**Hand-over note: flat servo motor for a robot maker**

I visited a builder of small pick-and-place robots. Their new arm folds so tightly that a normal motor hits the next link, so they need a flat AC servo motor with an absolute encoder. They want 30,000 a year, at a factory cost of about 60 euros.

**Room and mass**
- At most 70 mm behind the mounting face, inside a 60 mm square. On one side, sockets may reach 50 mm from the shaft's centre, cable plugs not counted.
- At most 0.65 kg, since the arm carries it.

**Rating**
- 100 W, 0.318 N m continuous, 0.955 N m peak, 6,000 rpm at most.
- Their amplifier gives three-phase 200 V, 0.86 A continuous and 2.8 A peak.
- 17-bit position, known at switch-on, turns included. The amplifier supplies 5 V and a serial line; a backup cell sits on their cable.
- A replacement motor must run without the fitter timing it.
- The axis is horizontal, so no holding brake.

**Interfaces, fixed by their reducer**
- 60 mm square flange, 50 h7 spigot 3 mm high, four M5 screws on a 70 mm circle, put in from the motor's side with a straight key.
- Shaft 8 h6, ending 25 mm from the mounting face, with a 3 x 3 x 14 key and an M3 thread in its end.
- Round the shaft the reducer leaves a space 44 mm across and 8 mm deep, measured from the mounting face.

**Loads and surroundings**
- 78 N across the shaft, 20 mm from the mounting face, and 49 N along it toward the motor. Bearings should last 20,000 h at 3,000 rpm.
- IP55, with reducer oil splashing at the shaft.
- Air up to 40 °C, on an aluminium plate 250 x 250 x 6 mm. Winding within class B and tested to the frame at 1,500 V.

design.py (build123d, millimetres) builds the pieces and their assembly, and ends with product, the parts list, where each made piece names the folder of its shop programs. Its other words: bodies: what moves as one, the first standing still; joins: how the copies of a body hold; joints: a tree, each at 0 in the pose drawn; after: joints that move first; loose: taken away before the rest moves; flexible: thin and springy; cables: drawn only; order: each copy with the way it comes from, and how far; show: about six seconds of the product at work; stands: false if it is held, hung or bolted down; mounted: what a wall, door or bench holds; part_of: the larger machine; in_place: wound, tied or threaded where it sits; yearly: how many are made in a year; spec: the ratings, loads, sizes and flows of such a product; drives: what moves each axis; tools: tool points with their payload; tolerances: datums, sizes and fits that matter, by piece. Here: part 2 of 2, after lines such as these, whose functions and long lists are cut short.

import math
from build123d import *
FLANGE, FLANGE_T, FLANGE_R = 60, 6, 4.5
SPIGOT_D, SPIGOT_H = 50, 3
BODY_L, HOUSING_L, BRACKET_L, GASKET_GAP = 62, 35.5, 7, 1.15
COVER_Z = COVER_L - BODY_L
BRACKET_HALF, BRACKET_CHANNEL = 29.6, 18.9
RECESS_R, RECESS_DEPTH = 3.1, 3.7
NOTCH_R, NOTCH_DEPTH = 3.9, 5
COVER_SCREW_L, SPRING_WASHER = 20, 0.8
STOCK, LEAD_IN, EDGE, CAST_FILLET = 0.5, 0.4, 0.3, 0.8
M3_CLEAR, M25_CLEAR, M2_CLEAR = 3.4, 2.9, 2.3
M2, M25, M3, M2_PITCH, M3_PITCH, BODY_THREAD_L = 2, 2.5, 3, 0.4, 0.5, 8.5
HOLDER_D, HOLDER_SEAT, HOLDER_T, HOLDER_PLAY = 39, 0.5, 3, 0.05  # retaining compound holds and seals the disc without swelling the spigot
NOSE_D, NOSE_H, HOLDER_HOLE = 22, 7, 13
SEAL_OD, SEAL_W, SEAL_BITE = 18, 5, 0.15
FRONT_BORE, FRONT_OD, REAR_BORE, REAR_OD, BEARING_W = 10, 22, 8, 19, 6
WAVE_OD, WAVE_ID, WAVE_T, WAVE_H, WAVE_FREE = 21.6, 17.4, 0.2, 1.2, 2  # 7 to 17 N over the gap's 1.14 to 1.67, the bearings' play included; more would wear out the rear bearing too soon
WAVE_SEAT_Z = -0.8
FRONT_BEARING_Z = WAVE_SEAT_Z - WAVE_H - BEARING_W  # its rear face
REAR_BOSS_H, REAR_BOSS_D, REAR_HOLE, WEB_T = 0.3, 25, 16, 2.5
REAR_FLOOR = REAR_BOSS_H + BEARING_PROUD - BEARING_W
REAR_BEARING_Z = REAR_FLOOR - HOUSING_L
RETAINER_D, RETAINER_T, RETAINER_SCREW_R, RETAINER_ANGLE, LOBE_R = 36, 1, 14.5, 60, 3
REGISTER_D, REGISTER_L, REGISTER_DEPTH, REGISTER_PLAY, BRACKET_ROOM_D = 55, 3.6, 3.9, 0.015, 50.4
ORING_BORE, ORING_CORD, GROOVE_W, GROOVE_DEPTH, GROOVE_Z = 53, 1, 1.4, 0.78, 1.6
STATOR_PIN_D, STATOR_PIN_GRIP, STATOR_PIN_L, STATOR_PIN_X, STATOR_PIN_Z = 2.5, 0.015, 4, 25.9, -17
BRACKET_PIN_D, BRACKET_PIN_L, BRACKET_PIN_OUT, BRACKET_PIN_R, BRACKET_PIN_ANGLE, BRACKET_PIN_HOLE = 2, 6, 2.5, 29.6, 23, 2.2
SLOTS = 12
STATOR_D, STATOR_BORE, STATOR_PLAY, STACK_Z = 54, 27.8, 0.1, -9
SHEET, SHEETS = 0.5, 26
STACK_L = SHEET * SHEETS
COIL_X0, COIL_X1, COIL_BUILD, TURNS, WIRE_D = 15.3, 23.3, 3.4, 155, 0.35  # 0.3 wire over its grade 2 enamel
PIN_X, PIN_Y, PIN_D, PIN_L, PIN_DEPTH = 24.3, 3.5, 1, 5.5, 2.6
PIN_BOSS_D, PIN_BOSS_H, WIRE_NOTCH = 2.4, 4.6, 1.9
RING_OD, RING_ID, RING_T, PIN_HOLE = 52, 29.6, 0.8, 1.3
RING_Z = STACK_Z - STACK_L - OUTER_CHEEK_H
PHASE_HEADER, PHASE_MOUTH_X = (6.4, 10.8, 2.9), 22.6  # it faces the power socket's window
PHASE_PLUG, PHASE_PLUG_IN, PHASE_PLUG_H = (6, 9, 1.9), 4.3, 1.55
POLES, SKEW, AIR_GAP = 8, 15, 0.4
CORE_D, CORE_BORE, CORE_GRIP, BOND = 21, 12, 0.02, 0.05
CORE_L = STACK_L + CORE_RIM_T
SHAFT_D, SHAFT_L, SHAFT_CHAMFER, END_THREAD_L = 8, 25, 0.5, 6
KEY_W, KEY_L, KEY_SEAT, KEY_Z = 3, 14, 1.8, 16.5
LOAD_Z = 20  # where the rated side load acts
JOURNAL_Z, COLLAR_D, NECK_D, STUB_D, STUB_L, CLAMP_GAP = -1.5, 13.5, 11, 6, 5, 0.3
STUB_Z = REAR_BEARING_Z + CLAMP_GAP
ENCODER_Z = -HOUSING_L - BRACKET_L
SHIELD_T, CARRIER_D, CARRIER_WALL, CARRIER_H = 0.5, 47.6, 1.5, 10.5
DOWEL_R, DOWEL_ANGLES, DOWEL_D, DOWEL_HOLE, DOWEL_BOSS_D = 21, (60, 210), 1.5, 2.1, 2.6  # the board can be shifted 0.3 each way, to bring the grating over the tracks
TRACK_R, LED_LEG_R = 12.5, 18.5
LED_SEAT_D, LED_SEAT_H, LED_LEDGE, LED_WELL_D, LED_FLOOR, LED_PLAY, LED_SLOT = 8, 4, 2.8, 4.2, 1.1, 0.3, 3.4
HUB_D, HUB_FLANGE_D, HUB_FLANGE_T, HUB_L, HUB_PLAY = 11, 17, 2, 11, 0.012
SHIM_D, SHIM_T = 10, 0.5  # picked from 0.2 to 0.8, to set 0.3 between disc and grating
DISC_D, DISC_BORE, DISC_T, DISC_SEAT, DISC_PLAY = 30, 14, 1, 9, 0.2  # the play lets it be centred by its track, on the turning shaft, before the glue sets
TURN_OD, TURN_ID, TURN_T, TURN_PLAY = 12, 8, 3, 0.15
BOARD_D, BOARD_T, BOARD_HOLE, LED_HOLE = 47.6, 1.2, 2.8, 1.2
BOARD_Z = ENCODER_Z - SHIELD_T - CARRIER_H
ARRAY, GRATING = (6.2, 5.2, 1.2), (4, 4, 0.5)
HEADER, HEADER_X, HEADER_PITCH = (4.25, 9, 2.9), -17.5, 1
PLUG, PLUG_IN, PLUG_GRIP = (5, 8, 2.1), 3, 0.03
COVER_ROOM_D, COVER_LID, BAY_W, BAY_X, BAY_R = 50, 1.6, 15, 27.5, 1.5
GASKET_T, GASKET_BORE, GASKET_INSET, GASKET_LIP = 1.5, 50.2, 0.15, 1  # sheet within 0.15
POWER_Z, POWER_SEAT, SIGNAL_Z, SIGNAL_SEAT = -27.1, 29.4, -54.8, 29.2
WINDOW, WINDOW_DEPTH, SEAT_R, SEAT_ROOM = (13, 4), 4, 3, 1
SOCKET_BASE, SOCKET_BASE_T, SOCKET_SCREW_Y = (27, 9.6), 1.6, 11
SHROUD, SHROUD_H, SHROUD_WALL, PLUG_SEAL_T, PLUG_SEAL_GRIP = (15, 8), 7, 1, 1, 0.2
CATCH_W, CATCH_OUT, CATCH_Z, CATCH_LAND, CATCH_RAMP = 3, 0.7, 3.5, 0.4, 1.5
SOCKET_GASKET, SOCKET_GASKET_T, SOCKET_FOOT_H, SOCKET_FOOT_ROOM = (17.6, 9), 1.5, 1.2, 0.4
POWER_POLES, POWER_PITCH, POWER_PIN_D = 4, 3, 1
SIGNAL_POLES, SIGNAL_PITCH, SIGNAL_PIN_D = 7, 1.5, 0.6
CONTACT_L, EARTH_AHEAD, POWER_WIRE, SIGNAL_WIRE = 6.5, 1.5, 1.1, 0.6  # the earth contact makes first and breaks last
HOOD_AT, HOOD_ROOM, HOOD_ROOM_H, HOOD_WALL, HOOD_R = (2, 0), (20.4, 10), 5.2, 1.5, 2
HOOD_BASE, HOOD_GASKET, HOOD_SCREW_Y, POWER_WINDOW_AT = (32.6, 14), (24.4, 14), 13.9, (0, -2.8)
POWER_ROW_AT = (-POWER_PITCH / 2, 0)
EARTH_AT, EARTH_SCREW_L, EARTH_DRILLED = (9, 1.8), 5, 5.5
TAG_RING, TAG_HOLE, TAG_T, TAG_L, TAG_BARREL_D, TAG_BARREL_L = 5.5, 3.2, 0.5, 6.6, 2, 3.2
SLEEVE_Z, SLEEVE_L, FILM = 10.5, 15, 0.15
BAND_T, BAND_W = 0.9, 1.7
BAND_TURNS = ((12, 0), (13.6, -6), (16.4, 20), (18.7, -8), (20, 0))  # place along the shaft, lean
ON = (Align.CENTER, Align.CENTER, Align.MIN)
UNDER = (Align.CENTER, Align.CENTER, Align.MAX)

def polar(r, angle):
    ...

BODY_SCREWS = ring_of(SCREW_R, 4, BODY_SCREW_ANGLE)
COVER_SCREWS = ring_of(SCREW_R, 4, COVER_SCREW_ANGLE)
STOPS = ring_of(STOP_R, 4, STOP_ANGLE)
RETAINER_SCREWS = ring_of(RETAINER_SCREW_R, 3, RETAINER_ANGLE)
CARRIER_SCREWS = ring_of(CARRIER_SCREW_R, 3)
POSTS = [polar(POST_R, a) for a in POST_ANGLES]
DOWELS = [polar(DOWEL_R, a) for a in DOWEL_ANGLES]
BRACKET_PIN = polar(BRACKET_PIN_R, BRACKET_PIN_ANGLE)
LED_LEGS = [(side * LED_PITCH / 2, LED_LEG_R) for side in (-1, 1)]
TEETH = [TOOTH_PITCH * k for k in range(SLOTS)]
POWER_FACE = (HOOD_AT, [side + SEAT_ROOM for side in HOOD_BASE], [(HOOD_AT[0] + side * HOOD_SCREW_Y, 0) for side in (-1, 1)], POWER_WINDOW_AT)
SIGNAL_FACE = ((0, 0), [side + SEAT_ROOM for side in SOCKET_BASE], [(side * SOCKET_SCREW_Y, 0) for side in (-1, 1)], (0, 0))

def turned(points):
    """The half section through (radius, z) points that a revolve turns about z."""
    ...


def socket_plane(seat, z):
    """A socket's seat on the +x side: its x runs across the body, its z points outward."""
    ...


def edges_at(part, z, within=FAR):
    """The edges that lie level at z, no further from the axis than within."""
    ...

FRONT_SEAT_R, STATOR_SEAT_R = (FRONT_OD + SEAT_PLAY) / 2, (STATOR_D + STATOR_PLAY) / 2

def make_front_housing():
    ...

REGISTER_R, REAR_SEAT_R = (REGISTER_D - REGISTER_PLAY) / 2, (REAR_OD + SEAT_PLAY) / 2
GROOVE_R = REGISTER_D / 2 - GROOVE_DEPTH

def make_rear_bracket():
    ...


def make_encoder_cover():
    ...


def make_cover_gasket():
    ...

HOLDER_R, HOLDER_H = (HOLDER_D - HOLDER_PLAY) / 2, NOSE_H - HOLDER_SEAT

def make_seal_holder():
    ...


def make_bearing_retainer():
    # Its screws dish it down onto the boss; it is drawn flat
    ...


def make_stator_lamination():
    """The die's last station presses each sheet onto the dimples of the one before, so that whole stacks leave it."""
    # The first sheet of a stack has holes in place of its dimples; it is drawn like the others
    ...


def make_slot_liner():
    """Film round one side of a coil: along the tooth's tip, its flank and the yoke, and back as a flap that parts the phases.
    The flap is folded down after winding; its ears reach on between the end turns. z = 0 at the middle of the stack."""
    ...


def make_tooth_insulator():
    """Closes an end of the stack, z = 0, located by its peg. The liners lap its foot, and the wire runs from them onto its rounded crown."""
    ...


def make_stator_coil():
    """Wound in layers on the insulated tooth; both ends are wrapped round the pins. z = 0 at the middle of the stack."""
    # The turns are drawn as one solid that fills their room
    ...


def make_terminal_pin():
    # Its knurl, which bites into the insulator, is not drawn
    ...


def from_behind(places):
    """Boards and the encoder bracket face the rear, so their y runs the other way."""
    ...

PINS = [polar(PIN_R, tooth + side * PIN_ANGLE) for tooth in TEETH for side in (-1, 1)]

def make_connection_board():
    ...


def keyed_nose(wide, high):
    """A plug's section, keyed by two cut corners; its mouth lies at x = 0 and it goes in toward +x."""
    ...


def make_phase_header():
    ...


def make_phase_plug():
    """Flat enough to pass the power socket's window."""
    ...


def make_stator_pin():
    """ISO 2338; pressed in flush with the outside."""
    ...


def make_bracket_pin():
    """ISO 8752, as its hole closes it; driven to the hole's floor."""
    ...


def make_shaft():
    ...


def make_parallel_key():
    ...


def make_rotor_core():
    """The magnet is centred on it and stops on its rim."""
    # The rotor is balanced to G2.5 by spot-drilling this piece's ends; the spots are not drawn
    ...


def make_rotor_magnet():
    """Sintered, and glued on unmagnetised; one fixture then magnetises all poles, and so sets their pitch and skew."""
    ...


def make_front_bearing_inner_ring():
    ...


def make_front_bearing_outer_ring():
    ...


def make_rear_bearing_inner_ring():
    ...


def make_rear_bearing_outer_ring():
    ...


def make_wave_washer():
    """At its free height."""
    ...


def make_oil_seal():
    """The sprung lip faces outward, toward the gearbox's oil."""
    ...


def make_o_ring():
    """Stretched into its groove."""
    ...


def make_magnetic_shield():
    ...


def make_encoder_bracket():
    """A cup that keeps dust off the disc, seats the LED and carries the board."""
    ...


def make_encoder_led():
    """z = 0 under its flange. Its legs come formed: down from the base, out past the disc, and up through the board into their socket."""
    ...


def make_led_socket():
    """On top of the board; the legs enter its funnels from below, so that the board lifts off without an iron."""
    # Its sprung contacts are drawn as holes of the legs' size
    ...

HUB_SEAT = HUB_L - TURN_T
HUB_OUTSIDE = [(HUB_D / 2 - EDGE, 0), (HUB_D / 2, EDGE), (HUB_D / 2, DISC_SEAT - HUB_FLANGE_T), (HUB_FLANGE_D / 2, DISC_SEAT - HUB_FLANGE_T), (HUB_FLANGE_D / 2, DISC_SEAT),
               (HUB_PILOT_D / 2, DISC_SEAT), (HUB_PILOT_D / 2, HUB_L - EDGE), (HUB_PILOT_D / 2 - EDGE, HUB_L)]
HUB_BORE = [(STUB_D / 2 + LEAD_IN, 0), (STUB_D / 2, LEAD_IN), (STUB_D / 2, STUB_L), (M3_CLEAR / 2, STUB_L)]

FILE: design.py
HUB_POCKET = [((TURN_OD + TURN_PLAY) / 2, HUB_L), ((TURN_OD + TURN_PLAY) / 2, HUB_SEAT), (M3_CLEAR / 2, HUB_SEAT)]


def make_gap_shim():
    with BuildPart() as shim:
        Cylinder(SHIM_D / 2, SHIM_T, align=ON)
        Hole(STUB_D / 2)
    return shim.part


def make_encoder_hub():
    """Its screw draws it against the shim and the rear bearing's inner ring; it may stand at any angle, since the encoder stores its zero."""
    with BuildPart() as hub:
        revolve(turned([*HUB_OUTSIDE, *HUB_POCKET, *HUB_BORE[::-1]]), Axis.Z)
    return hub.part


def make_code_disc():
    with BuildPart() as disc:
        Cylinder(DISC_D / 2, DISC_T, align=ON)
        Hole(DISC_BORE / 2)
        chamfer(disc.edges().filter_by(GeomType.CIRCLE), 0.15)
    return disc.part


def make_turn_magnet():
    with BuildPart() as magnet:
        Cylinder(TURN_OD / 2, TURN_T, align=ON)
        Hole(TURN_ID / 2)
        fillet(magnet.edges().filter_by(GeomType.CIRCLE), 0.2)
    return magnet.part


def make_encoder_board():
    with BuildPart() as board:
        with BuildSketch():
            Circle(BOARD_D / 2)
            for places, d in ((POSTS, BOARD_HOLE), (DOWELS, DOWEL_HOLE), (LED_LEGS, LED_HOLE)):
                with Locations(from_behind(places)):
                    Circle(d / 2, mode=Mode.SUBTRACT)
        extrude(amount=BOARD_T)
    return board.part


def make_photodiode_array():
    with BuildPart() as array:
        Box(*ARRAY, align=ON)
    return array.part


def make_fixed_grating():
    with BuildPart() as grating:
        Box(*GRATING, align=ON)
    return grating.part


def make_board_header():
    with BuildPart() as header:
        Box(*HEADER, align=(Align.MIN, Align.CENTER, Align.CENTER))
        extrude(keyed_nose(*PLUG[1:]), amount=PLUG_IN, mode=Mode.SUBTRACT)
    return header.part


def make_harness_plug():
    with BuildPart() as plug:
        extrude(keyed_nose(PLUG[1] + PLUG_GRIP, PLUG[2]), amount=PLUG_IN)
        Box(PLUG[0] - PLUG_IN, PLUG[1] + 1, PLUG[2] + 0.5, align=(Align.MAX, Align.CENTER, Align.CENTER))
    return plug.part


# ---------------------------------------------------------------- sockets; z = 0 on the milled seat

SHROUD_INSIDE = [side - 2 * SHROUD_WALL for side in SHROUD]
BASE_TOP, HOOD_TOP = SOCKET_FOOT_H + SOCKET_BASE_T, HOOD_ROOM_H + SOCKET_BASE_T


def pin_holes(poles, pitch, pin_d):
    with BuildSketch() as holes:
        with GridLocations(pitch, 0, poles, 1):
            Circle(pin_d / 2)
    return holes.sketch


def socket_base(face, size, gasket):
    """Two feet stop it on the seat and set the gasket's squeeze."""
    middle, _, screws, _ = face
    with BuildPart() as base:
        with BuildSketch():
            with Locations(middle):
                RectangleRounded(*size, SEAT_R)
            with Locations(screws):
                Circle(M2_CLEAR / 2, mode=Mode.SUBTRACT)
        extrude(amount=BASE_TOP)
        with Locations(middle):
            Box(gasket[0] + SOCKET_FOOT_ROOM, FLANGE, SOCKET_FOOT_H, align=ON, mode=Mode.SUBTRACT)
    return base.part


def shroud(z, key_x):
    """A rib keys the cable's plug; its two latches ride over the catches and hold its nose against the seal."""
    end, tip = SHROUD[0] / 2, z + CATCH_Z
    with BuildPart() as walls:
        with BuildSketch(Plane.XY.offset(z)):
            RectangleRounded(*SHROUD, 2 * SHROUD_WALL)
            RectangleRounded(*SHROUD_INSIDE, SHROUD_WALL, mode=Mode.SUBTRACT)
        extrude(amount=SHROUD_H)
        chamfer(edges_at(walls, z + SHROUD_H), EDGE)
        with Locations((key_x, SHROUD_INSIDE[1] / 2, z + PLUG_SEAL_T)):
            Box(1.5 * SHROUD_WALL, SHROUD_WALL, SHROUD_H - PLUG_SEAL_T - EDGE, align=(Align.CENTER, Align.MAX, Align.MIN))
        with BuildSketch(Plane.XZ):
            Polygon((end, tip), (end + CATCH_OUT, tip), (end + CATCH_OUT, tip + CATCH_LAND), (end, tip + CATCH_LAND + CATCH_RAMP), align=None)
            mirror(about=Plane.YZ)
        extrude(amount=CATCH_W / 2, both=True)
    return walls.part


def make_power_socket():
    with BuildPart() as socket:
        add(socket_base(POWER_FACE, HOOD_BASE, HOOD_GASKET))
        with BuildSketch(Plane.XY.offset(BASE_TOP)):
            with Locations(HOOD_AT):
                RectangleRounded(*[side + 2 * HOOD_WALL for side in HOOD_ROOM], HOOD_R + HOOD_WALL)
        extrude(amount=HOOD_TOP - BASE_TOP)
        with BuildSketch():
            with Locations(HOOD_AT):
                RectangleRounded(*HOOD_ROOM, HOOD_R)
        extrude(amount=HOOD_ROOM_H, mode=Mode.SUBTRACT)
        with Locations(POWER_ROW_AT):
            add(shroud(HOOD_TOP, -POWER_PITCH))
        extrude(Pos(*POWER_ROW_AT) * pin_holes(POWER_POLES, POWER_PITCH, POWER_PIN_D), amount=HOOD_TOP, mode=Mode.SUBTRACT)
    return socket.part


def make_encoder_socket():
    with BuildPart() as socket:
        add(socket_base(SIGNAL_FACE, SOCKET_BASE, SOCKET_GASKET))
        add(shroud(BASE_TOP, POWER_PITCH))
        extrude(pin_holes(SIGNAL_POLES, SIGNAL_PITCH, SIGNAL_PIN_D), amount=BASE_TOP, mode=Mode.SUBTRACT)
    return socket.part


def plug_seal(holes):
    """A mat on the shroud's floor, tight on its wall and round each contact."""
    with BuildPart() as seal:
        with BuildSketch():
            RectangleRounded(*[side + PLUG_SEAL_GRIP for side in SHROUD_INSIDE], SHROUD_WALL)
            add(holes, mode=Mode.SUBTRACT)
        extrude(amount=PLUG_SEAL_T)
    return seal.part


def make_power_plug_seal():
    return plug_seal(pin_holes(POWER_POLES, POWER_PITCH, POWER_PIN_D - PLUG_SEAL_GRIP))


def make_encoder_plug_seal():
    return plug_seal(pin_holes(SIGNAL_POLES, SIGNAL_PITCH, SIGNAL_PIN_D - PLUG_SEAL_GRIP))


def contact(d, length):
    with BuildPart() as pin:
        Cylinder(d / 2, length, align=ON)
        chamfer(pin.edges().sort_by(Axis.Z)[-1], d / 4)
    return pin.part


def make_power_contact():
    return contact(POWER_PIN_D, CONTACT_L)


def make_earth_contact():
    return contact(POWER_PIN_D, CONTACT_L + EARTH_AHEAD)


def make_encoder_contact():
    return contact(SIGNAL_PIN_D, CONTACT_L)


def make_socket_gasket():
    with BuildPart() as gasket:
        with BuildSketch():
            RectangleRounded(*SOCKET_GASKET, SEAT_R)
            SlotOverall(*WINDOW, mode=Mode.SUBTRACT)
        extrude(amount=SOCKET_GASKET_T)
    return gasket.part


def make_hood_gasket():
    with BuildPart() as gasket:
        with BuildSketch():
            RectangleRounded(*HOOD_GASKET, HOOD_R + HOOD_WALL)
            RectangleRounded(*HOOD_ROOM, HOOD_R, mode=Mode.SUBTRACT)
        extrude(amount=SOCKET_GASKET_T)
    return gasket.part


def make_earth_tag():
    """A ring terminal, whose barrel points along -x."""
    with BuildPart() as tag:
        with BuildSketch():
            Circle(TAG_RING / 2)
            Rectangle(TAG_L, TAG_BARREL_D * 0.8, align=(Align.MAX, Align.CENTER))
            Circle(TAG_HOLE / 2, mode=Mode.SUBTRACT)
        extrude(amount=TAG_T)
        with BuildSketch(Plane.YZ.offset(-TAG_L)):
            with Locations((0, TAG_BARREL_D / 2 + TAG_T / 5)):
                Circle(TAG_BARREL_D / 2)
                Circle(POWER_WIRE / 2, mode=Mode.SUBTRACT)
        extrude(amount=TAG_BARREL_L)
    return tag.part


# ---------------------------------------------------------------- screws; z = 0 under the head

def cap_screw(d, length):
    """ISO 4762, M3."""
    with BuildPart() as screw:
        Cylinder(5.5 / 2, d, align=ON)
        chamfer(screw.edges().sort_by(Axis.Z)[-1], 0.25)
        Cylinder(d / 2, length, align=UNDER)
        chamfer(screw.edges().sort_by(Axis.Z)[0], 0.12 * d)
        with BuildSketch(Plane.XY.offset(d)):
            RegularPolygon(2.5 / 2, 6, major_radius=False)
        extrude(amount=-0.55 * d, mode=Mode.SUBTRACT)
    return screw.part


def pan_screw(d, length, head, high, washer=0, point=0.12):
    """ISO 7045; washer: the thickness of a captive spring washer."""
    top, tip = washer + high, washer - length
    with BuildPart() as screw:
        with BuildSketch(Plane.XZ):
            with BuildLine():
                Polyline((head / 2, washer + 0.45 * high), (head / 2, washer), (d / 2, washer), (d / 2, tip + point * d), ((0.5 - min(point, 0.4)) * d, tip), (0, tip), (0, top), (0.29 * head, top))
                RadiusArc((0.29 * head, top), (head / 2, washer + 0.45 * high), 0.4 * head)
            make_face()
        revolve(axis=Axis.Z)
        if washer:
            Cylinder(head / 2 + 0.2, washer, align=ON)
        with Locations((0, 0, top)):
            Box(0.52 * head, 0.13 * head, 0.6 * high, align=UNDER, mode=Mode.SUBTRACT)
            Box(0.13 * head, 0.52 * head, 0.6 * high, align=UNDER, mode=Mode.SUBTRACT)
    return screw.part


def make_body_screw():
    return cap_screw(M3, 10)


def make_hub_screw():
    return cap_screw(M3, 8)


def make_cover_screw():
    return pan_screw(M3, COVER_SCREW_L, 5.6, 2.4, SPRING_WASHER)


def make_earth_screw():
    return pan_screw(M3, EARTH_SCREW_L, 5.6, 2.4, SPRING_WASHER)


def make_small_screw():
    return pan_screw(M25, 6, 5, 2.1)


def make_socket_screw():
    return pan_screw(M2, 5, 4, 1.6)


def make_board_screw():
    return pan_screw(2.2, 8, 4.2, 1.8, point=0.8)


# ---------------------------------------------------------------- shipping wrap

def wrap_section(z, out):
    """Round the shaft and over the key, so far outside them."""
    with BuildSketch(Plane.XY.offset(z)) as section:
        Circle(SHAFT_D / 2 + out)
        with Locations((0, SHAFT_D / 2 - KEY_SEAT + KEY_W / 2)):
            RectangleRounded(KEY_W + 2 * out, KEY_W + 2 * out, out + 0.1)
        make_hull()
    return section.sketch


def make_shipping_sleeve():
    with BuildPart() as sleeve:
        extrude(wrap_section(0, FILM), amount=SLEEVE_L)
        extrude(wrap_section(0, 0), amount=SLEEVE_L - FILM, mode=Mode.SUBTRACT)
    return sleeve.part


def make_shipping_band():
    """A rubber band in five turns round the sleeve."""
    with BuildPart() as band:
        with Locations([Location((0, 0, z - SLEEVE_Z), (1, -1, 0), lean) for z, lean in BAND_TURNS]):
            Box(2 * SHAFT_D, 2 * SHAFT_D, BAND_W)
        extrude(wrap_section(-BAND_W, FILM + BAND_T), amount=SLEEVE_L, mode=Mode.INTERSECT)
        extrude(wrap_section(-BAND_W, FILM), amount=SLEEVE_L, mode=Mode.SUBTRACT)
    return band.part


# ---------------------------------------------------------------- places

MOTOR = Plane((0, 0, FLANGE / 2), x_dir=(0, 1, 0), z_dir=(1, 0, 0)).location


def ahead(z, at=(0, 0), turn=0):
    """A place in the motor, the piece's z toward the shaft's tip."""
    return MOTOR * Pos(*at, z) * Rot(0, 0, turn)


def behind(z, at=(0, 0), turn=0):
    """A place in the motor, the piece's z toward the encoder."""
    return ahead(z, at, turn) * Rot(180, 0, 0)


def row(poles, pitch):
    return [(k - (poles - 1) / 2) * pitch for k in range(poles)]


def point(x, y, z):
    return [round(v, 3) for v in (MOTOR * Pos(x, y, z)).position]


def way(x, y, z):
    return [z, x, y]


STACK_MID = STACK_Z - STACK_L / 2
RETAINER_Z, HUB_Z = REAR_BEARING_Z + BEARING_W, REAR_BEARING_Z - SHIM_T
PHASE_Z = RING_Z - RING_T - PHASE_PLUG_H
CARRIER_Z = ENCODER_Z - SHIELD_T
HEADER_Z = BOARD_Z - BOARD_T - HEADER[2] / 2
MOUTH_X = HEADER_X - HEADER[0] / 2
POWER = MOTOR * socket_plane(POWER_SEAT, POWER_Z).location
SIGNAL = MOTOR * socket_plane(SIGNAL_SEAT, SIGNAL_Z).location
TAIL = SOCKET_FOOT_H  # the contacts' crimped tails end flush with the socket's underside
EARTH_POLE, *PHASE_POLES = [POWER_ROW_AT[0] + y for y in row(POWER_POLES, POWER_PITCH)]
GASKET_Z = (SOCKET_FOOT_H - SOCKET_GASKET_T) / 2

if __name__ == "__main__":
    lamination, liner, insulator, coil, pin = make_stator_lamination(), make_slot_liner(), make_tooth_insulator(), make_stator_coil(), make_terminal_pin()
    power_contact, encoder_contact = make_power_contact(), make_encoder_contact()
    body_screw, cover_screw, small_screw, socket_screw, board_screw = make_body_screw(), make_cover_screw(), make_small_screw(), make_socket_screw(), make_board_screw()
    assembly = Compound(children=[
        ahead(0) * make_front_housing(),  # Front housing-1
        MOTOR * socket_plane(STATOR_PIN_X, STATOR_PIN_Z).location * make_stator_pin(),  # Stator pin-1
        ahead(-HOUSING_L - BRACKET_PIN_OUT, BRACKET_PIN) * make_bracket_pin(),  # Bracket pin-1
        ahead(HOLDER_SEAT) * make_seal_holder(),  # Seal holder-1
        ahead(NOSE_H - SEAL_W) * make_oil_seal(),  # Oil seal-1
        ahead(WAVE_SEAT_Z - (WAVE_H + WAVE_FREE) / 2) * make_wave_washer(),  # Wave washer-1
        *[ahead(STACK_Z - SHEET * (n + 1), turn=a) * lamination for a in TEETH for n in range(SHEETS)],  # Stator lamination
        *[place(STACK_MID, turn=a) * liner for a in TEETH for place in (ahead, behind)],  # Slot liner
        *[place(z, turn=a) * insulator for a in TEETH for place, z in ((ahead, STACK_Z), (behind, STACK_Z - STACK_L))],  # Tooth insulator
        *[behind(STACK_Z - STACK_L - PIN_BOSS_H + PIN_DEPTH, at) * pin for at in PINS],  # Terminal pin
        *[ahead(STACK_MID, turn=a) * coil for a in TEETH],  # Stator coil
        behind(RING_Z) * make_connection_board(),  # Connection board-1
        behind(PHASE_Z, (PHASE_MOUTH_X, 0), 180) * make_phase_header(),  # Phase header-1
        behind(PHASE_Z, (PHASE_MOUTH_X, 0), 180) * make_phase_plug(),  # Phase plug-1
        ahead(0) * make_shaft(),  # Shaft-1
        MOTOR * Plane((0, SHAFT_D / 2 - KEY_SEAT, KEY_Z), x_dir=(0, 0, 1), z_dir=(0, 1, 0)).location * make_parallel_key(),  # Parallel key-1
        ahead(STACK_Z - CORE_L) * make_rotor_core(),  # Rotor core-1
        ahead(STACK_Z - STACK_L) * make_rotor_magnet(),  # Rotor magnet-1
        ahead(FRONT_BEARING_Z) * make_front_bearing_inner_ring(),  # Front bearing inner ring-1
        ahead(FRONT_BEARING_Z) * make_front_bearing_outer_ring(),  # Front bearing outer ring-1
        ahead(REAR_BEARING_Z) * make_rear_bearing_inner_ring(),  # Rear bearing inner ring-1
        ahead(REAR_BEARING_Z) * make_rear_bearing_outer_ring(),  # Rear bearing outer ring-1
        ahead(-HOUSING_L) * make_rear_bracket(),  # Rear bracket-1
        ahead(GROOVE_Z - HOUSING_L) * make_o_ring(),  # O-ring-1
        ahead(RETAINER_Z) * make_bearing_retainer(),  # Bearing retainer-1
        *[ahead(RETAINER_Z + RETAINER_T, at) * small_screw for at in RETAINER_SCREWS],  # Retainer screw, thread lock
        *[behind(ENCODER_Z + RECESS_DEPTH, at) * body_screw for at in BODY_SCREWS],  # Body screw, thread lock
        behind(ENCODER_Z) * make_magnetic_shield(),  # Magnetic shield-1
        behind(CARRIER_Z) * make_encoder_bracket(),  # Encoder bracket-1
        *[behind(CARRIER_Z - CARRIER_WALL, at) * small_screw for at in CARRIER_SCREWS],  # Encoder screw, thread lock
        behind(CARRIER_Z - LED_LEDGE, (0, TRACK_R)) * make_encoder_led(),  # Encoder LED-1
        behind(REAR_BEARING_Z) * make_gap_shim(),  # Gap shim-1
        behind(HUB_Z) * make_encoder_hub(),  # Encoder hub-1
        behind(HUB_Z - DISC_SEAT) * make_code_disc(),  # Code disc-1
        behind(HUB_Z - HUB_SEAT) * make_turn_magnet(),  # Turn magnet-1
        behind(HUB_Z - HUB_SEAT) * make_hub_screw(),  # Hub screw, thread lock-1
        behind(BOARD_Z) * make_encoder_board(),  # Encoder board-1
        ahead(BOARD_Z, (0, TRACK_R)) * make_photodiode_array(),  # Photodiode array-1
        ahead(BOARD_Z + ARRAY[2], (0, TRACK_R)) * make_fixed_grating(),  # Fixed grating-1
        behind(BOARD_Z - BOARD_T, (0, LED_LEG_R)) * make_led_socket(),  # LED socket-1
        behind(HEADER_Z, (MOUTH_X, 0)) * make_board_header(),  # Board header-1
        behind(HEADER_Z, (MOUTH_X, 0)) * make_harness_plug(),  # Harness plug-1
        *[behind(BOARD_Z - BOARD_T, at) * board_screw for at in POSTS],  # Board screw
        ahead(COVER_Z - (GASKET_T - GASKET_GAP) / 2) * make_cover_gasket(),  # Cover gasket-1
        ahead(COVER_Z) * make_encoder_cover(),  # Encoder cover-1
        *[behind(NOTCH_DEPTH - BODY_L, at) * cover_screw for at in COVER_SCREWS],  # Cover screw
        POWER * Pos(*EARTH_AT) * make_earth_tag(),  # Earth tag-1
        POWER * Pos(*EARTH_AT, TAG_T) * make_earth_screw(),  # Earth screw-1
        POWER * Pos(*HOOD_AT, GASKET_Z) * make_hood_gasket(),  # Hood gasket-1
        POWER * make_power_socket(),  # Power socket-1
        POWER * Pos(EARTH_POLE, 0, HOOD_ROOM_H) * make_earth_contact(),  # Earth contact-1
        *[POWER * Pos(y, 0, HOOD_ROOM_H) * power_contact for y in PHASE_POLES],  # Power contact
        POWER * Pos(*POWER_ROW_AT, HOOD_TOP) * make_power_plug_seal(),  # Power plug seal-1
        SIGNAL * Pos(0, 0, GASKET_Z) * make_socket_gasket(),  # Socket gasket-1
        SIGNAL * make_encoder_socket(),  # Encoder socket-1
        *[SIGNAL * Pos(y, 0, TAIL) * encoder_contact for y in row(SIGNAL_POLES, SIGNAL_PITCH)],  # Encoder contact
        SIGNAL * Pos(0, 0, BASE_TOP) * make_encoder_plug_seal(),  # Encoder plug seal-1
        *[seat * Pos(*at, BASE_TOP) * socket_screw for seat, face in ((POWER, POWER_FACE), (SIGNAL, SIGNAL_FACE)) for at in face[2]],  # Socket screw, thread lock
        ahead(SLEEVE_Z) * make_shipping_sleeve(),  # Shipping sleeve-1
        ahead(SLEEVE_Z) * make_shipping_band(),  # Shipping band-1
    ])


# ---------------------------------------------------------------- product

FRONT, REAR, SIDE = way(0, 0, 1), way(0, 0, -1), way(1, 0, 0)


def copies(name, count, first=0):
    return [f"{name}-{first + k + 1}" for k in range(count)]


def put(names, come, travel):
    return {"put": names if isinstance(names, list) else [names], "from": come, "travel": travel}


def segment(k):
    """Stack, line, insulate and wind one tooth."""
    sheets, across = copies("Stator lamination", SHEETS, k * SHEETS), polar(1, TEETH[k] + 90)
    liners, insulators = copies("Slot liner", 2, 2 * k), copies("Tooth insulator", 2, 2 * k)
    return {"group": f"segment {k + 1}", "steps": [
        {"put": sheets[:1]}, *[put(sheet, REAR, 5) for sheet in sheets[1:]],
        put(liners[0], way(*across, 0), 10), put(liners[1], way(-across[0], -across[1], 0), 10),
        put(insulators[0], FRONT, 10), put(insulators[1], REAR, 10), put(copies("Terminal pin", 2, 2 * k), REAR, 10),
        {"put": [f"Stator coil-{k + 1}"], "in_place": "wound"}]}


def segment_joins(k):
    """The sheets hold by their dimples. The ring is closed in a collet and laser-welded in its grooves, then bonded into the housing with hot-cured, heat-conducting resin."""
    sheets = copies("Stator lamination", SHEETS, k * SHEETS)
    middle = SHEETS // 2
    return [*[[a, b, "press"] for a, b in zip(sheets, sheets[1:])],
            [sheets[middle], f"Stator lamination-{(k + 1) % SLOTS * SHEETS + middle + 1}", "weld"],
            [sheets[middle], "Front housing-1", "glue"],
            *[[name, other, how] for name in copies("Terminal pin", 2, 2 * k)
              for other, how in ((f"Tooth insulator-{2 * k + 2}", "press"), (f"Stator coil-{k + 1}", "solder"), ("Connection board-1", "solder"))]]


def washered_screw(length, finish, grams):
    return {"bought": f"pan head screw M3 x {length} with captive spring washer", "material": "steel", "finish": finish, "grams": grams,
            "threads": [{"male": True, "d": M3, "pitch": M3_PITCH, "from": [0, 0, 0], "to": [0, 0, SPRING_WASHER - length]}]}


def wire(d, colour, *stations):
    return {"d": d, "finish": f"{colour} plastic", "through": [["frame", point(*at), way(*heading)] for at, heading in stations]}


def phase_lead(colour, y):
    """Straight out through the window, into the socket's hood."""
    back = PHASE_MOUTH_X + PHASE_PLUG[0] - PHASE_PLUG_IN
    return wire(POWER_WIRE, colour, ((back, y, PHASE_Z), (1, 0, 0)), ((POWER_SEAT + HOOD_ROOM_H, y, POWER_Z), (1, 0, 0)))


def earth_lead():
    """It stays under the hood, outside the housing's wall; it is just long enough for the socket to stand on edge beside the earth screw."""
    barrel = (POWER_SEAT + TAG_BARREL_D / 2 + TAG_T / 5, EARTH_AT[0] - TAG_L, POWER_Z + EARTH_AT[1])
    bow = (POWER_SEAT + 2, EARTH_POLE + 2, POWER_Z + 2)
    return wire(POWER_WIRE, "green", (barrel, (0, -1, 0)), (bow, (0.6, -1, -0.2)), ((POWER_SEAT + HOOD_ROOM_H, EARTH_POLE, POWER_Z), (1, 0, -0.7)))


def signal_lead(colour, at_plug, at_socket):
    """It turns back over the board, so that the cover can be lifted with the plug in."""
    back, lid = MOUTH_X - PLUG[0] + PLUG_IN, COVER_LID - BODY_L + SIGNAL_WIRE
    bend = (HEADER_Z - lid) / 2
    return wire(SIGNAL_WIRE, colour, ((back, at_plug, HEADER_Z), (-1, 0, 0)), ((back - bend, at_plug, HEADER_Z - bend), (0, 0, -1)), ((back, at_plug, lid), (1, 0, 0)),
                ((0, at_plug, lid), (1, 0, 0)), ((14, at_plug, lid), (1, 0, 0)), ((SIGNAL_SEAT + TAIL, at_socket, SIGNAL_Z), (1, 0, 0)))


ROTOR = ["Shaft-1", "Parallel key-1", "Rotor core-1", "Rotor magnet-1", "Front bearing inner ring-1", "Rear bearing inner ring-1",
         "Gap shim-1", "Encoder hub-1", "Code disc-1", "Turn magnet-1", "Hub screw, thread lock-1"]
POWER_SOCKET = "4-pole sealed motor power socket, latching, leading earth, 250 V 5 A, with crimped leads"
ENCODER_SOCKET = "7-pole sealed encoder socket, latching, 30 V 1 A, with crimped leads"
FRONT_BEARING = f"ball bearing 6900-2Z C3, {FRONT_BORE} x {FRONT_OD} x {BEARING_W}, greased"
REAR_BEARING = f"ball bearing 698-2Z C3, {REAR_BORE} x {REAR_OD} x {BEARING_W}, greased"
BLACK = "#262624 paint"

product = {
    "name": "Flat AC servo motor, 100 W, 60 mm flange",
    "yearly": 30000,
    "pieces": {
        "Front housing": {"folder": "front_housing", "material": "aluminium A380", "finish": BLACK},
        "Rear bracket": {"folder": "rear_bracket", "material": "aluminium A380", "finish": BLACK},
        "Encoder cover": {"folder": "encoder_cover", "material": "aluminium A380", "finish": BLACK},
        "Cover gasket": {"folder": "cover_gasket", "material": "rubber NBR", "finish": "black rubber"},
        "Socket gasket": {"folder": "socket_gasket", "material": "rubber NBR", "finish": "black rubber"},
        "Hood gasket": {"folder": "hood_gasket", "material": "rubber NBR", "finish": "black rubber"},
        "Seal holder": {"folder": "seal_holder", "material": "aluminium 6061-T6", "finish": "aluminium"},
        "Bearing retainer": {"folder": "bearing_retainer", "material": "stainless spring steel 301", "finish": "stainless steel"},
        "Stator lamination": {"folder": "stator_lamination", "material": "electrical steel M400-50A", "finish": "steel"},
        "Slot liner": {"folder": "slot_liner", "material": "PET", "finish": "white plastic"},
        "Tooth insulator": {"folder": "tooth_insulator", "material": "PBT-GF30 V0", "finish": "#e6dfc8 plastic"},
        "Connection board": {"folder": "connection_board", "material": "FR4", "finish": "green"},
        "Shaft": {"folder": "shaft", "material": "steel C45", "finish": "bright steel"},
        "Rotor core": {"folder": "rotor_core", "material": "free-cutting steel 11SMnPb30", "finish": "steel"},
        "Magnetic shield": {"folder": "magnetic_shield", "material": "steel DC01", "finish": "zinc steel"},
        "Encoder bracket": {"folder": "encoder_bracket", "material": "PBT-GF30", "finish": "black plastic"},
        "Encoder hub": {"folder": "encoder_hub", "material": "aluminium 6061-T6", "finish": "aluminium"},
        "Encoder board": {"folder": "encoder_board", "material": "FR4", "finish": "green"},
        "Stator coil": {"bought": f"enamelled copper wire 0.3 mm, grade 2, class F, {TURNS} turns", "material": "copper", "finish": "copper", "grams": 5.2},
        "Terminal pin": {"bought": "knurled terminal pin 1 x 5.5, tinned", "material": "brass, tinned", "finish": "tinned", "grams": 0.04},
        "Rotor magnet": {"bought": f"radial ring magnet N42SH, 27 x 21.1 x 13, nickel-plated, {POLES} poles skewed {SKEW} degrees", "material": "neodymium magnet", "finish": "nickel", "grams": 21.7},
        "Stator pin": {"bought": f"ISO2338 {STATOR_PIN_D}x{STATOR_PIN_L}", "finish": "stainless steel"},
        "Bracket pin": {"bought": f"slotted spring pin {BRACKET_PIN_D} x {BRACKET_PIN_L}, ISO 8752", "material": "spring steel", "finish": "blackened steel", "grams": 0.09},
        "Parallel key": {"bought": "parallel key DIN6885 A 3 x 3 x 14, steel C45", "material": "steel C45", "finish": "bright steel", "grams": 0.94},
        "Front bearing inner ring": {"bought": FRONT_BEARING, "material": "steel", "finish": "bright steel"},
        "Front bearing outer ring": {"bought": FRONT_BEARING, "material": "steel", "finish": "bright steel"},
        "Rear bearing inner ring": {"bought": REAR_BEARING, "material": "steel", "finish": "bright steel"},
        "Rear bearing outer ring": {"bought": REAR_BEARING, "material": "steel", "finish": "bright steel"},
        "Wave washer": {"bought": "wave spring washer for a 22 mm bearing seat, 21.6 x 17.4 x 0.2, free height 2, 16 N at 1.2", "material": "spring steel", "finish": "bright steel", "grams": 0.204, "flexible": True},
        "Oil seal": {"bought": "rotary shaft seal 8 x 18 x 5, type A, nbr", "material": "rubber NBR", "finish": "black rubber", "grams": 2.2},
        "O-ring": {"bought": f"ORING {ORING_BORE}x{ORING_CORD}", "material": "rubber NBR"},
        "Gap shim": {"bought": "shim ring 6 x 10 x 0.5", "material": "stainless steel 304", "finish": "stainless steel", "grams": 0.2},
        "Code disc": {"bought": "encoder code disc 30 x 14 x 1, chromium on glass, 17 bit absolute", "material": "glass", "finish": "clear", "grams": 1.4},
        "Fixed grating": {"bought": "encoder reticle 4 x 4 x 0.5, chromium on glass", "material": "glass", "finish": "clear", "grams": 0.02},
        "Photodiode array": {"bought": "three-track photodiode array with amplifiers, 3.3 V 10 mA", "finish": "black plastic", "grams": 0.1},
        "Encoder LED": {"bought": "infrared LED 850 nm with lens, TO-46, legs formed, 1.5 V 20 mA", "finish": "nickel", "grams": 0.3},
        "LED socket": {"bought": "2-pole bottom-entry board socket for 0.45 mm leads, 2.54 pitch, 50 V 1 A", "material": "PA6-GF30 V0", "finish": "black plastic", "grams": 0.06},
        "Turn magnet": {"bought": "ring magnet 12 x 8 x 3, magnetised across, neodymium", "material": "neodymium magnet", "finish": "nickel", "grams": 1.41},
        "Board header": {"bought": "JST SH 7-pole connector, 50 V 1 A", "finish": "white plastic", "grams": 0.15},
        "Harness plug": {"bought": "JST SH 7-pole plug, 50 V 1 A", "finish": "white plastic", "grams": 0.1},
        "Phase header": {"bought": "3-pole side-entry board connector, 3 mm pitch, keyed, friction lock, 250 V 5 A", "finish": "white plastic", "grams": 0.3},
        "Phase plug": {"bought": "3-pole crimp plug, 3 mm pitch, keyed, friction lock, 250 V 5 A", "finish": "white plastic", "grams": 0.2},
        "Power socket": {"bought": POWER_SOCKET, "material": "PBT-GF30 V0", "finish": "black plastic", "grams": 2.6},
        "Earth contact": {"bought": POWER_SOCKET, "material": "brass", "finish": "gold", "grams": 0.06},
        "Power plug seal": {"bought": POWER_SOCKET, "material": "rubber NBR", "finish": "black rubber", "grams": 0.09},
        "Power contact": {"bought": POWER_SOCKET, "material": "brass", "finish": "gold", "grams": 0.05},
        "Encoder socket": {"bought": ENCODER_SOCKET, "material": "PBT-GF30 V0", "finish": "black plastic", "grams": 1.4},
        "Encoder contact": {"bought": ENCODER_SOCKET, "material": "brass", "finish": "gold", "grams": 0.02},

        "Encoder plug seal": {"bought": ENCODER_SOCKET, "material": "rubber NBR", "finish": "black rubber", "grams": 0.09},
        "Earth tag": {"bought": "bare ring terminal 0.25 mm2, M3", "material": "brass, tinned", "finish": "tinned", "grams": 0.15},
        "Body screw, thread lock": {"bought": "ISO4762 M3x10", "finish": "blackened steel"},
        "Hub screw, thread lock": {"bought": "ISO4762 M3x8"},
        "Cover screw": washered_screw(COVER_SCREW_L, "blackened steel", 1.4),
        "Retainer screw, thread lock": {"bought": "ISO7045 M2.5x6"},
        "Encoder screw, thread lock": {"bought": "ISO7045 M2.5x6"},
        "Earth screw": washered_screw(EARTH_SCREW_L, "zinc steel", 0.8),
        "Socket screw, thread lock": {"bought": "ISO7045 M2x5"},
        "Board screw": {"bought": "TAPPING 2.2x8"},
        "Shipping sleeve": {"bought": "polythene shaft sleeve 8 x 15", "material": "LDPE", "finish": "clear", "grams": 0.06, "flexible": True},
        "Shipping band": {"bought": "rubber band 1.7 x 0.9", "material": "rubber NR", "finish": "#b8981c plastic", "grams": 0.2},
    },
    "bodies": {"frame": ["Front housing-1"], "rotor": ROTOR, "wrap": ["Shipping sleeve-1", "Shipping band-1"]},
    "joins": [
        *[join for k in range(SLOTS) for join in segment_joins(k)],
        ["Seal holder-1", "Front housing-1", "glue"], ["Oil seal-1", "Seal holder-1", "press"],
        ["Rotor core-1", "Shaft-1", "press"], ["Parallel key-1", "Shaft-1", "press"],
        ["Front bearing inner ring-1", "Shaft-1", "press"], ["Rear bearing inner ring-1", "Shaft-1", "press"],
        ["Rotor magnet-1", "Rotor core-1", "glue"], ["Stator pin-1", "Front housing-1", "press"], ["Bracket pin-1", "Front housing-1", "press"],
        ["Phase header-1", "Connection board-1", "solder"], ["Phase plug-1", "Phase header-1", "press"],
        ["Code disc-1", "Encoder hub-1", "glue"], ["Turn magnet-1", "Encoder hub-1", "glue"],
        ["Encoder LED-1", "Encoder bracket-1", "glue"], ["Encoder LED-1", "LED socket-1", "press"], ["LED socket-1", "Encoder board-1", "solder"],
        ["Photodiode array-1", "Encoder board-1", "solder"], ["Fixed grating-1", "Photodiode array-1", "glue"],
        ["Board header-1", "Encoder board-1", "solder"], ["Harness plug-1", "Board header-1", "press"],
        ["Shipping band-1", "Shipping sleeve-1", "tie"],
    ],
    "joints": [
        {"name": "shaft", "type": "hinge", "on": "frame", "moves": "rotor", "at": point(0, 0, 0), "axis": FRONT, "after": {"unwrap": SHAFT_L}},
        {"name": "unwrap", "type": "slide", "on": "frame", "moves": "wrap", "at": point(0, 0, SLEEVE_Z), "axis": FRONT, "range": [0, SHAFT_L], "loose": True},
    ],
    "drives": [{"joint": "shaft", "by": ["Stator coil-1", "Rotor magnet-1"], "rated": 0.318, "peak": 0.955, "speed": 36000, "brake": False}],
    "tools": [{"on": "Shaft-1", "at": point(0, 0, LOAD_Z), "payload_kg": 8}],
    # Supply: the servo amplifier stands in its own cabinet. It holds the fuses, the overload trip and the stop circuit: it cuts the phases and shorts them to brake.
    #   U, V, W: 200 V three-phase, 0.86 A rated and 2.8 A peak; power socket 4, 3 and 2, red, white and blue 0.2 mm2 leads, keyed plug, connection board, four coils a phase in star.
    #   Earth: power socket 1, which leads the others; green lead, tag and a screw of its own on the housing's bare seat. The bare joint faces and the screws earth bracket and cover.
    #   Encoder: 5 V 0.1 A and 0 V from the amplifier; 3.6 V 10 uA from the cell on the cable, for the turn count, with a warning when it runs low; one RS-485 pair; shield, through a capacitor to 0 V.
    #   They run from the encoder socket through seven leads and a keyed plug to the encoder board, which feeds the LED through its socket.
    "cables": [
        earth_lead(),
        *[phase_lead(*lead) for lead in zip(("blue", "white", "red"), PHASE_POLES)],
        *[signal_lead(*lead) for lead in zip(("red", "black", "orange", "white", "blue", "yellow", "green"), row(SIGNAL_POLES, HEADER_PITCH), row(SIGNAL_POLES, SIGNAL_PITCH))],
    ],
    # The stator goes in with its header toward the window; the stator pin holds that angle while the resin cures.
    # The leads come crimped in their sockets, plugs and tag. The power socket stands on edge while its tag is screwed down;
    #   as it is laid on its gasket its plug passes the window, and is pushed home from the housing's open end.
    # The encoder is set in four steps, and nothing in it has to be turned to the magnets:
    #   1. The shim is picked from the depth of the bearing below the rim of the open encoder bracket.
    #   2. With the hub screwed tight, the disc is centred by its track within 0.003 on the turning shaft, and glued.
    #   3. The board is shifted on its dowels until each sine and cosine are equal and in quadrature, and screwed down.
    #   4. On the closed motor, direct current from U to V and W holds the rotor on a pole. That reading is written over the serial line
    #      to the controller's EEPROM as the zero of commutation, with the angle at which the turn count switches, and the motor's data.
    # Torques in N m: body and hub screws 0.8, cover and earth 0.6, retainer 0.35, sockets 0.15, encoder bracket and board 0.1.
    "order": [
        *[segment(k) for k in range(SLOTS)],
        {"group": "ring board", "steps": [{"put": ["Connection board-1"]}, put("Phase header-1", REAR, 10)]},
        {"group": "stator", "steps": [{"put": ["@segment 1"]}, *[put(f"@segment {k + 1}", REAR, 35) for k in range(1, SLOTS)], put("@ring board", REAR, 10)]},
        {"group": "bracket", "steps": [
            {"put": ["Rear bracket-1"]}, put(["Rear bearing outer ring-1", "Rear bearing inner ring-1"], FRONT, 15), put("Bearing retainer-1", FRONT, 10),
            put(copies("Retainer screw, thread lock", 3), FRONT, 15), put("O-ring-1", FRONT, 10)]},
        {"group": "rotor", "steps": [
            {"put": ["Shaft-1"]}, put("Rotor core-1", REAR, 45), put("Rotor magnet-1", FRONT, 50),
            put(["Front bearing inner ring-1", "Front bearing outer ring-1"], FRONT, 40), put("@bracket", REAR, 20)]},
        {"group": "hub", "steps": [{"put": ["Encoder hub-1"]}, put("Turn magnet-1", REAR, 10)]},
        {"group": "board", "steps": [
            {"put": ["Encoder board-1"]}, put(["Board header-1", "LED socket-1"], REAR, 10), put("Photodiode array-1", FRONT, 10), put("Fixed grating-1", FRONT, 10)]},
        {"group": "cover", "steps": [
            {"put": ["Encoder cover-1"]}, put("Socket gasket-1", SIDE, 10), put(["Encoder socket-1", "Encoder plug seal-1", *copies("Encoder contact", SIGNAL_POLES)], SIDE, 15),
            put(copies("Socket screw, thread lock", 2, 2), SIDE, 15)]},
        {"put": ["Front housing-1"]}, put("Stator pin-1", SIDE, 10), put("Bracket pin-1", REAR, 10),
        put("@stator", REAR, 40),
        put("Hood gasket-1", SIDE, 10), put("Earth tag-1", SIDE, 10), put("Earth screw-1", SIDE, 15), put("Phase plug-1", SIDE, 20),
        put(["Power socket-1", "Power plug seal-1", "Earth contact-1", *copies("Power contact", len(PHASE_POLES))], SIDE, 15), put(copies("Socket screw, thread lock", 2), SIDE, 20),
        put("Wave washer-1", REAR, 40),
        put("@rotor", REAR, 70), put(copies("Body screw, thread lock", 4), REAR, 20),
        put("Seal holder-1", FRONT, 30), put("Oil seal-1", FRONT, 30),
        put("Magnetic shield-1", REAR, 10), put("Encoder bracket-1", REAR, 15), put(copies("Encoder screw, thread lock", 3), REAR, 20), put("Encoder LED-1", REAR, 15),
        put("Gap shim-1", REAR, 20), put("@hub", REAR, 20), put("Hub screw, thread lock-1", REAR, 20), put("Code disc-1", REAR, 10),
        put("@board", REAR, 15), put(copies("Board screw", 3), REAR, 15),
        put("Cover gasket-1", REAR, 20), put("Harness plug-1", way(-1, 0, 0), 12), put("@cover", REAR, 25), put(copies("Cover screw", 4), REAR, 30),
        put("Parallel key-1", way(0, 1, 0), 35),
        put("Shipping sleeve-1", FRONT, 20), {"put": ["Shipping band-1"], "in_place": "wound"},
    ],
    "show": [
        {"move": {"unwrap": SHAFT_L}, "seconds": 0.8},
        {"move": {"shaft": 90}, "seconds": 0.6}, {"move": {"shaft": 180}, "seconds": 0.6}, {"move": {"shaft": -180}, "seconds": 1},
        {"move": {"shaft": 1440}, "seconds": 3, "steady": True},
    ],
    "stands": False,
    "mounted": ["Front housing-1"],
    "part_of": "servo axis, whose amplifier holds the fuses and the stop circuit",
    "tolerances": {
        "Front housing": {"general": "ISO 2768-mK", "datums": [[0, FLANGE / 2 - 1.5, -HOUSING_L], [0, REGISTER_D / 2, GROOVE_Z - HOUSING_L]], "features": [
            {"at": [0, REGISTER_D / 2, GROOVE_Z - HOUSING_L], "size": "H6"},
            {"at": [FRONT_SEAT_R, 0, FRONT_BEARING_Z + BEARING_W / 2], "size": "JS7", "position": 0.015, "ra": 0.8},
            {"at": [(WAVE_ID + WAVE_OD) / 4, 0, WAVE_SEAT_Z], "place": 0.03}, {"at": [FLANGE / 2 - 2, 0, 0], "place": 0.02},
            {"at": [SPIGOT_D / 2, 0, SPIGOT_H / 2], "size": "h7", "position": 0.03}, {"at": [HOLDER_D / 2, 0, SPIGOT_H / 2], "size": "H7", "position": 0.03},
            {"at": [0, STATOR_SEAT_R, STACK_MID], "size": "H7", "position": 0.03}]},
        "Rear bracket": {"general": "ISO 2768-mK", "datums": [[0, BRACKET_HALF - 1, 0], [REGISTER_R, 0, LEAD_IN]], "features": [
            {"at": [REGISTER_R, 0, LEAD_IN], "size": "js6"}, {"at": [REAR_SEAT_R, 0, REAR_FLOOR + BEARING_W / 2], "size": "JS7", "position": 0.025, "ra": 0.8},
            {"at": [GROOVE_R, 0, GROOVE_Z], "size": "js8"}, {"at": [(REAR_HOLE + REAR_OD) / 4, 0, REAR_FLOOR], "place": 0.03}, {"at": [REAR_HOLE / 2, 0, 0.5 - BRACKET_L], "size": "H8"}]},
        "Encoder cover": {"datums": [[*polar(COVER_ROOM_D / 2 + 1, 45), 0]], "features": [{"at": [*at, GASKET_GAP], "place": 0.07} for at in STOPS]},
        "Rotor core": {"features": [{"at": [CORE_BORE / 2, 0, CORE_L / 2], "size": "JS6"}, {"at": [CORE_D / 2, 0, CORE_L / 2], "size": "js7"}]},
        "Encoder hub": {"features": [{"at": [STUB_D / 2, 0, STUB_L / 2], "size": "JS7"}]},
        "Seal holder": {"features": [{"at": [HOLDER_R, 0, HOLDER_T / 2], "size": "js7"}, {"at": [SEAL_OD / 2, 0, HOLDER_H - SEAL_W / 2], "size": "H8"}]},
        "Shaft": {"datums": [[(REAR_BORE + NECK_D) / 4, 0, RETAINER_Z], [FRONT_BORE / 2, 0, FRONT_BEARING_Z + BEARING_W / 2]],
                  "features": [{"at": [SHAFT_D / 2, 0, KEY_Z], "size": "h6", "position": 0.02, "ra": 0.4}, {"at": [(FRONT_BORE + COLLAR_D) / 4, 0, FRONT_BEARING_Z], "place": 0.05},
                               {"at": [0, SHAFT_D / 2 - KEY_SEAT / 2, KEY_Z + KEY_L / 2], "size": [-0.011, 0.014]},  # the keyway, 3 P9
                               {"at": [FRONT_BORE / 2, 0, FRONT_BEARING_Z + BEARING_W / 2], "size": "js5"}, {"at": [REAR_BORE / 2, 0, REAR_BEARING_Z + BEARING_W / 2], "size": "js5"},
                               {"at": [CORE_BORE / 2, 0, STACK_MID], "size": "js5"}, {"at": [STUB_D / 2, 0, STUB_Z - STUB_L / 2], "size": "js5"}]},
    },
    "spec": {
        "size": [BODY_L + SHAFT_L, None, FLANGE], "grams": 500, "volts": 200, "watts": 100, "ip": 55, "rpm": 6000,
        "mates": [["Front housing-1", "PCD 70"], ["Shaft-1", "M3"]],
        "loads": [{"on": "Shaft-1", "newtons": 78, "way": [0, 0, -1], "at": point(0, 0, LOAD_Z)}, {"on": "Shaft-1", "newtons": 49, "way": REAR, "at": point(0, 0, SHAFT_L)},
                  {"joint": "shaft", "newton_metres": 0.955}],
    },
}
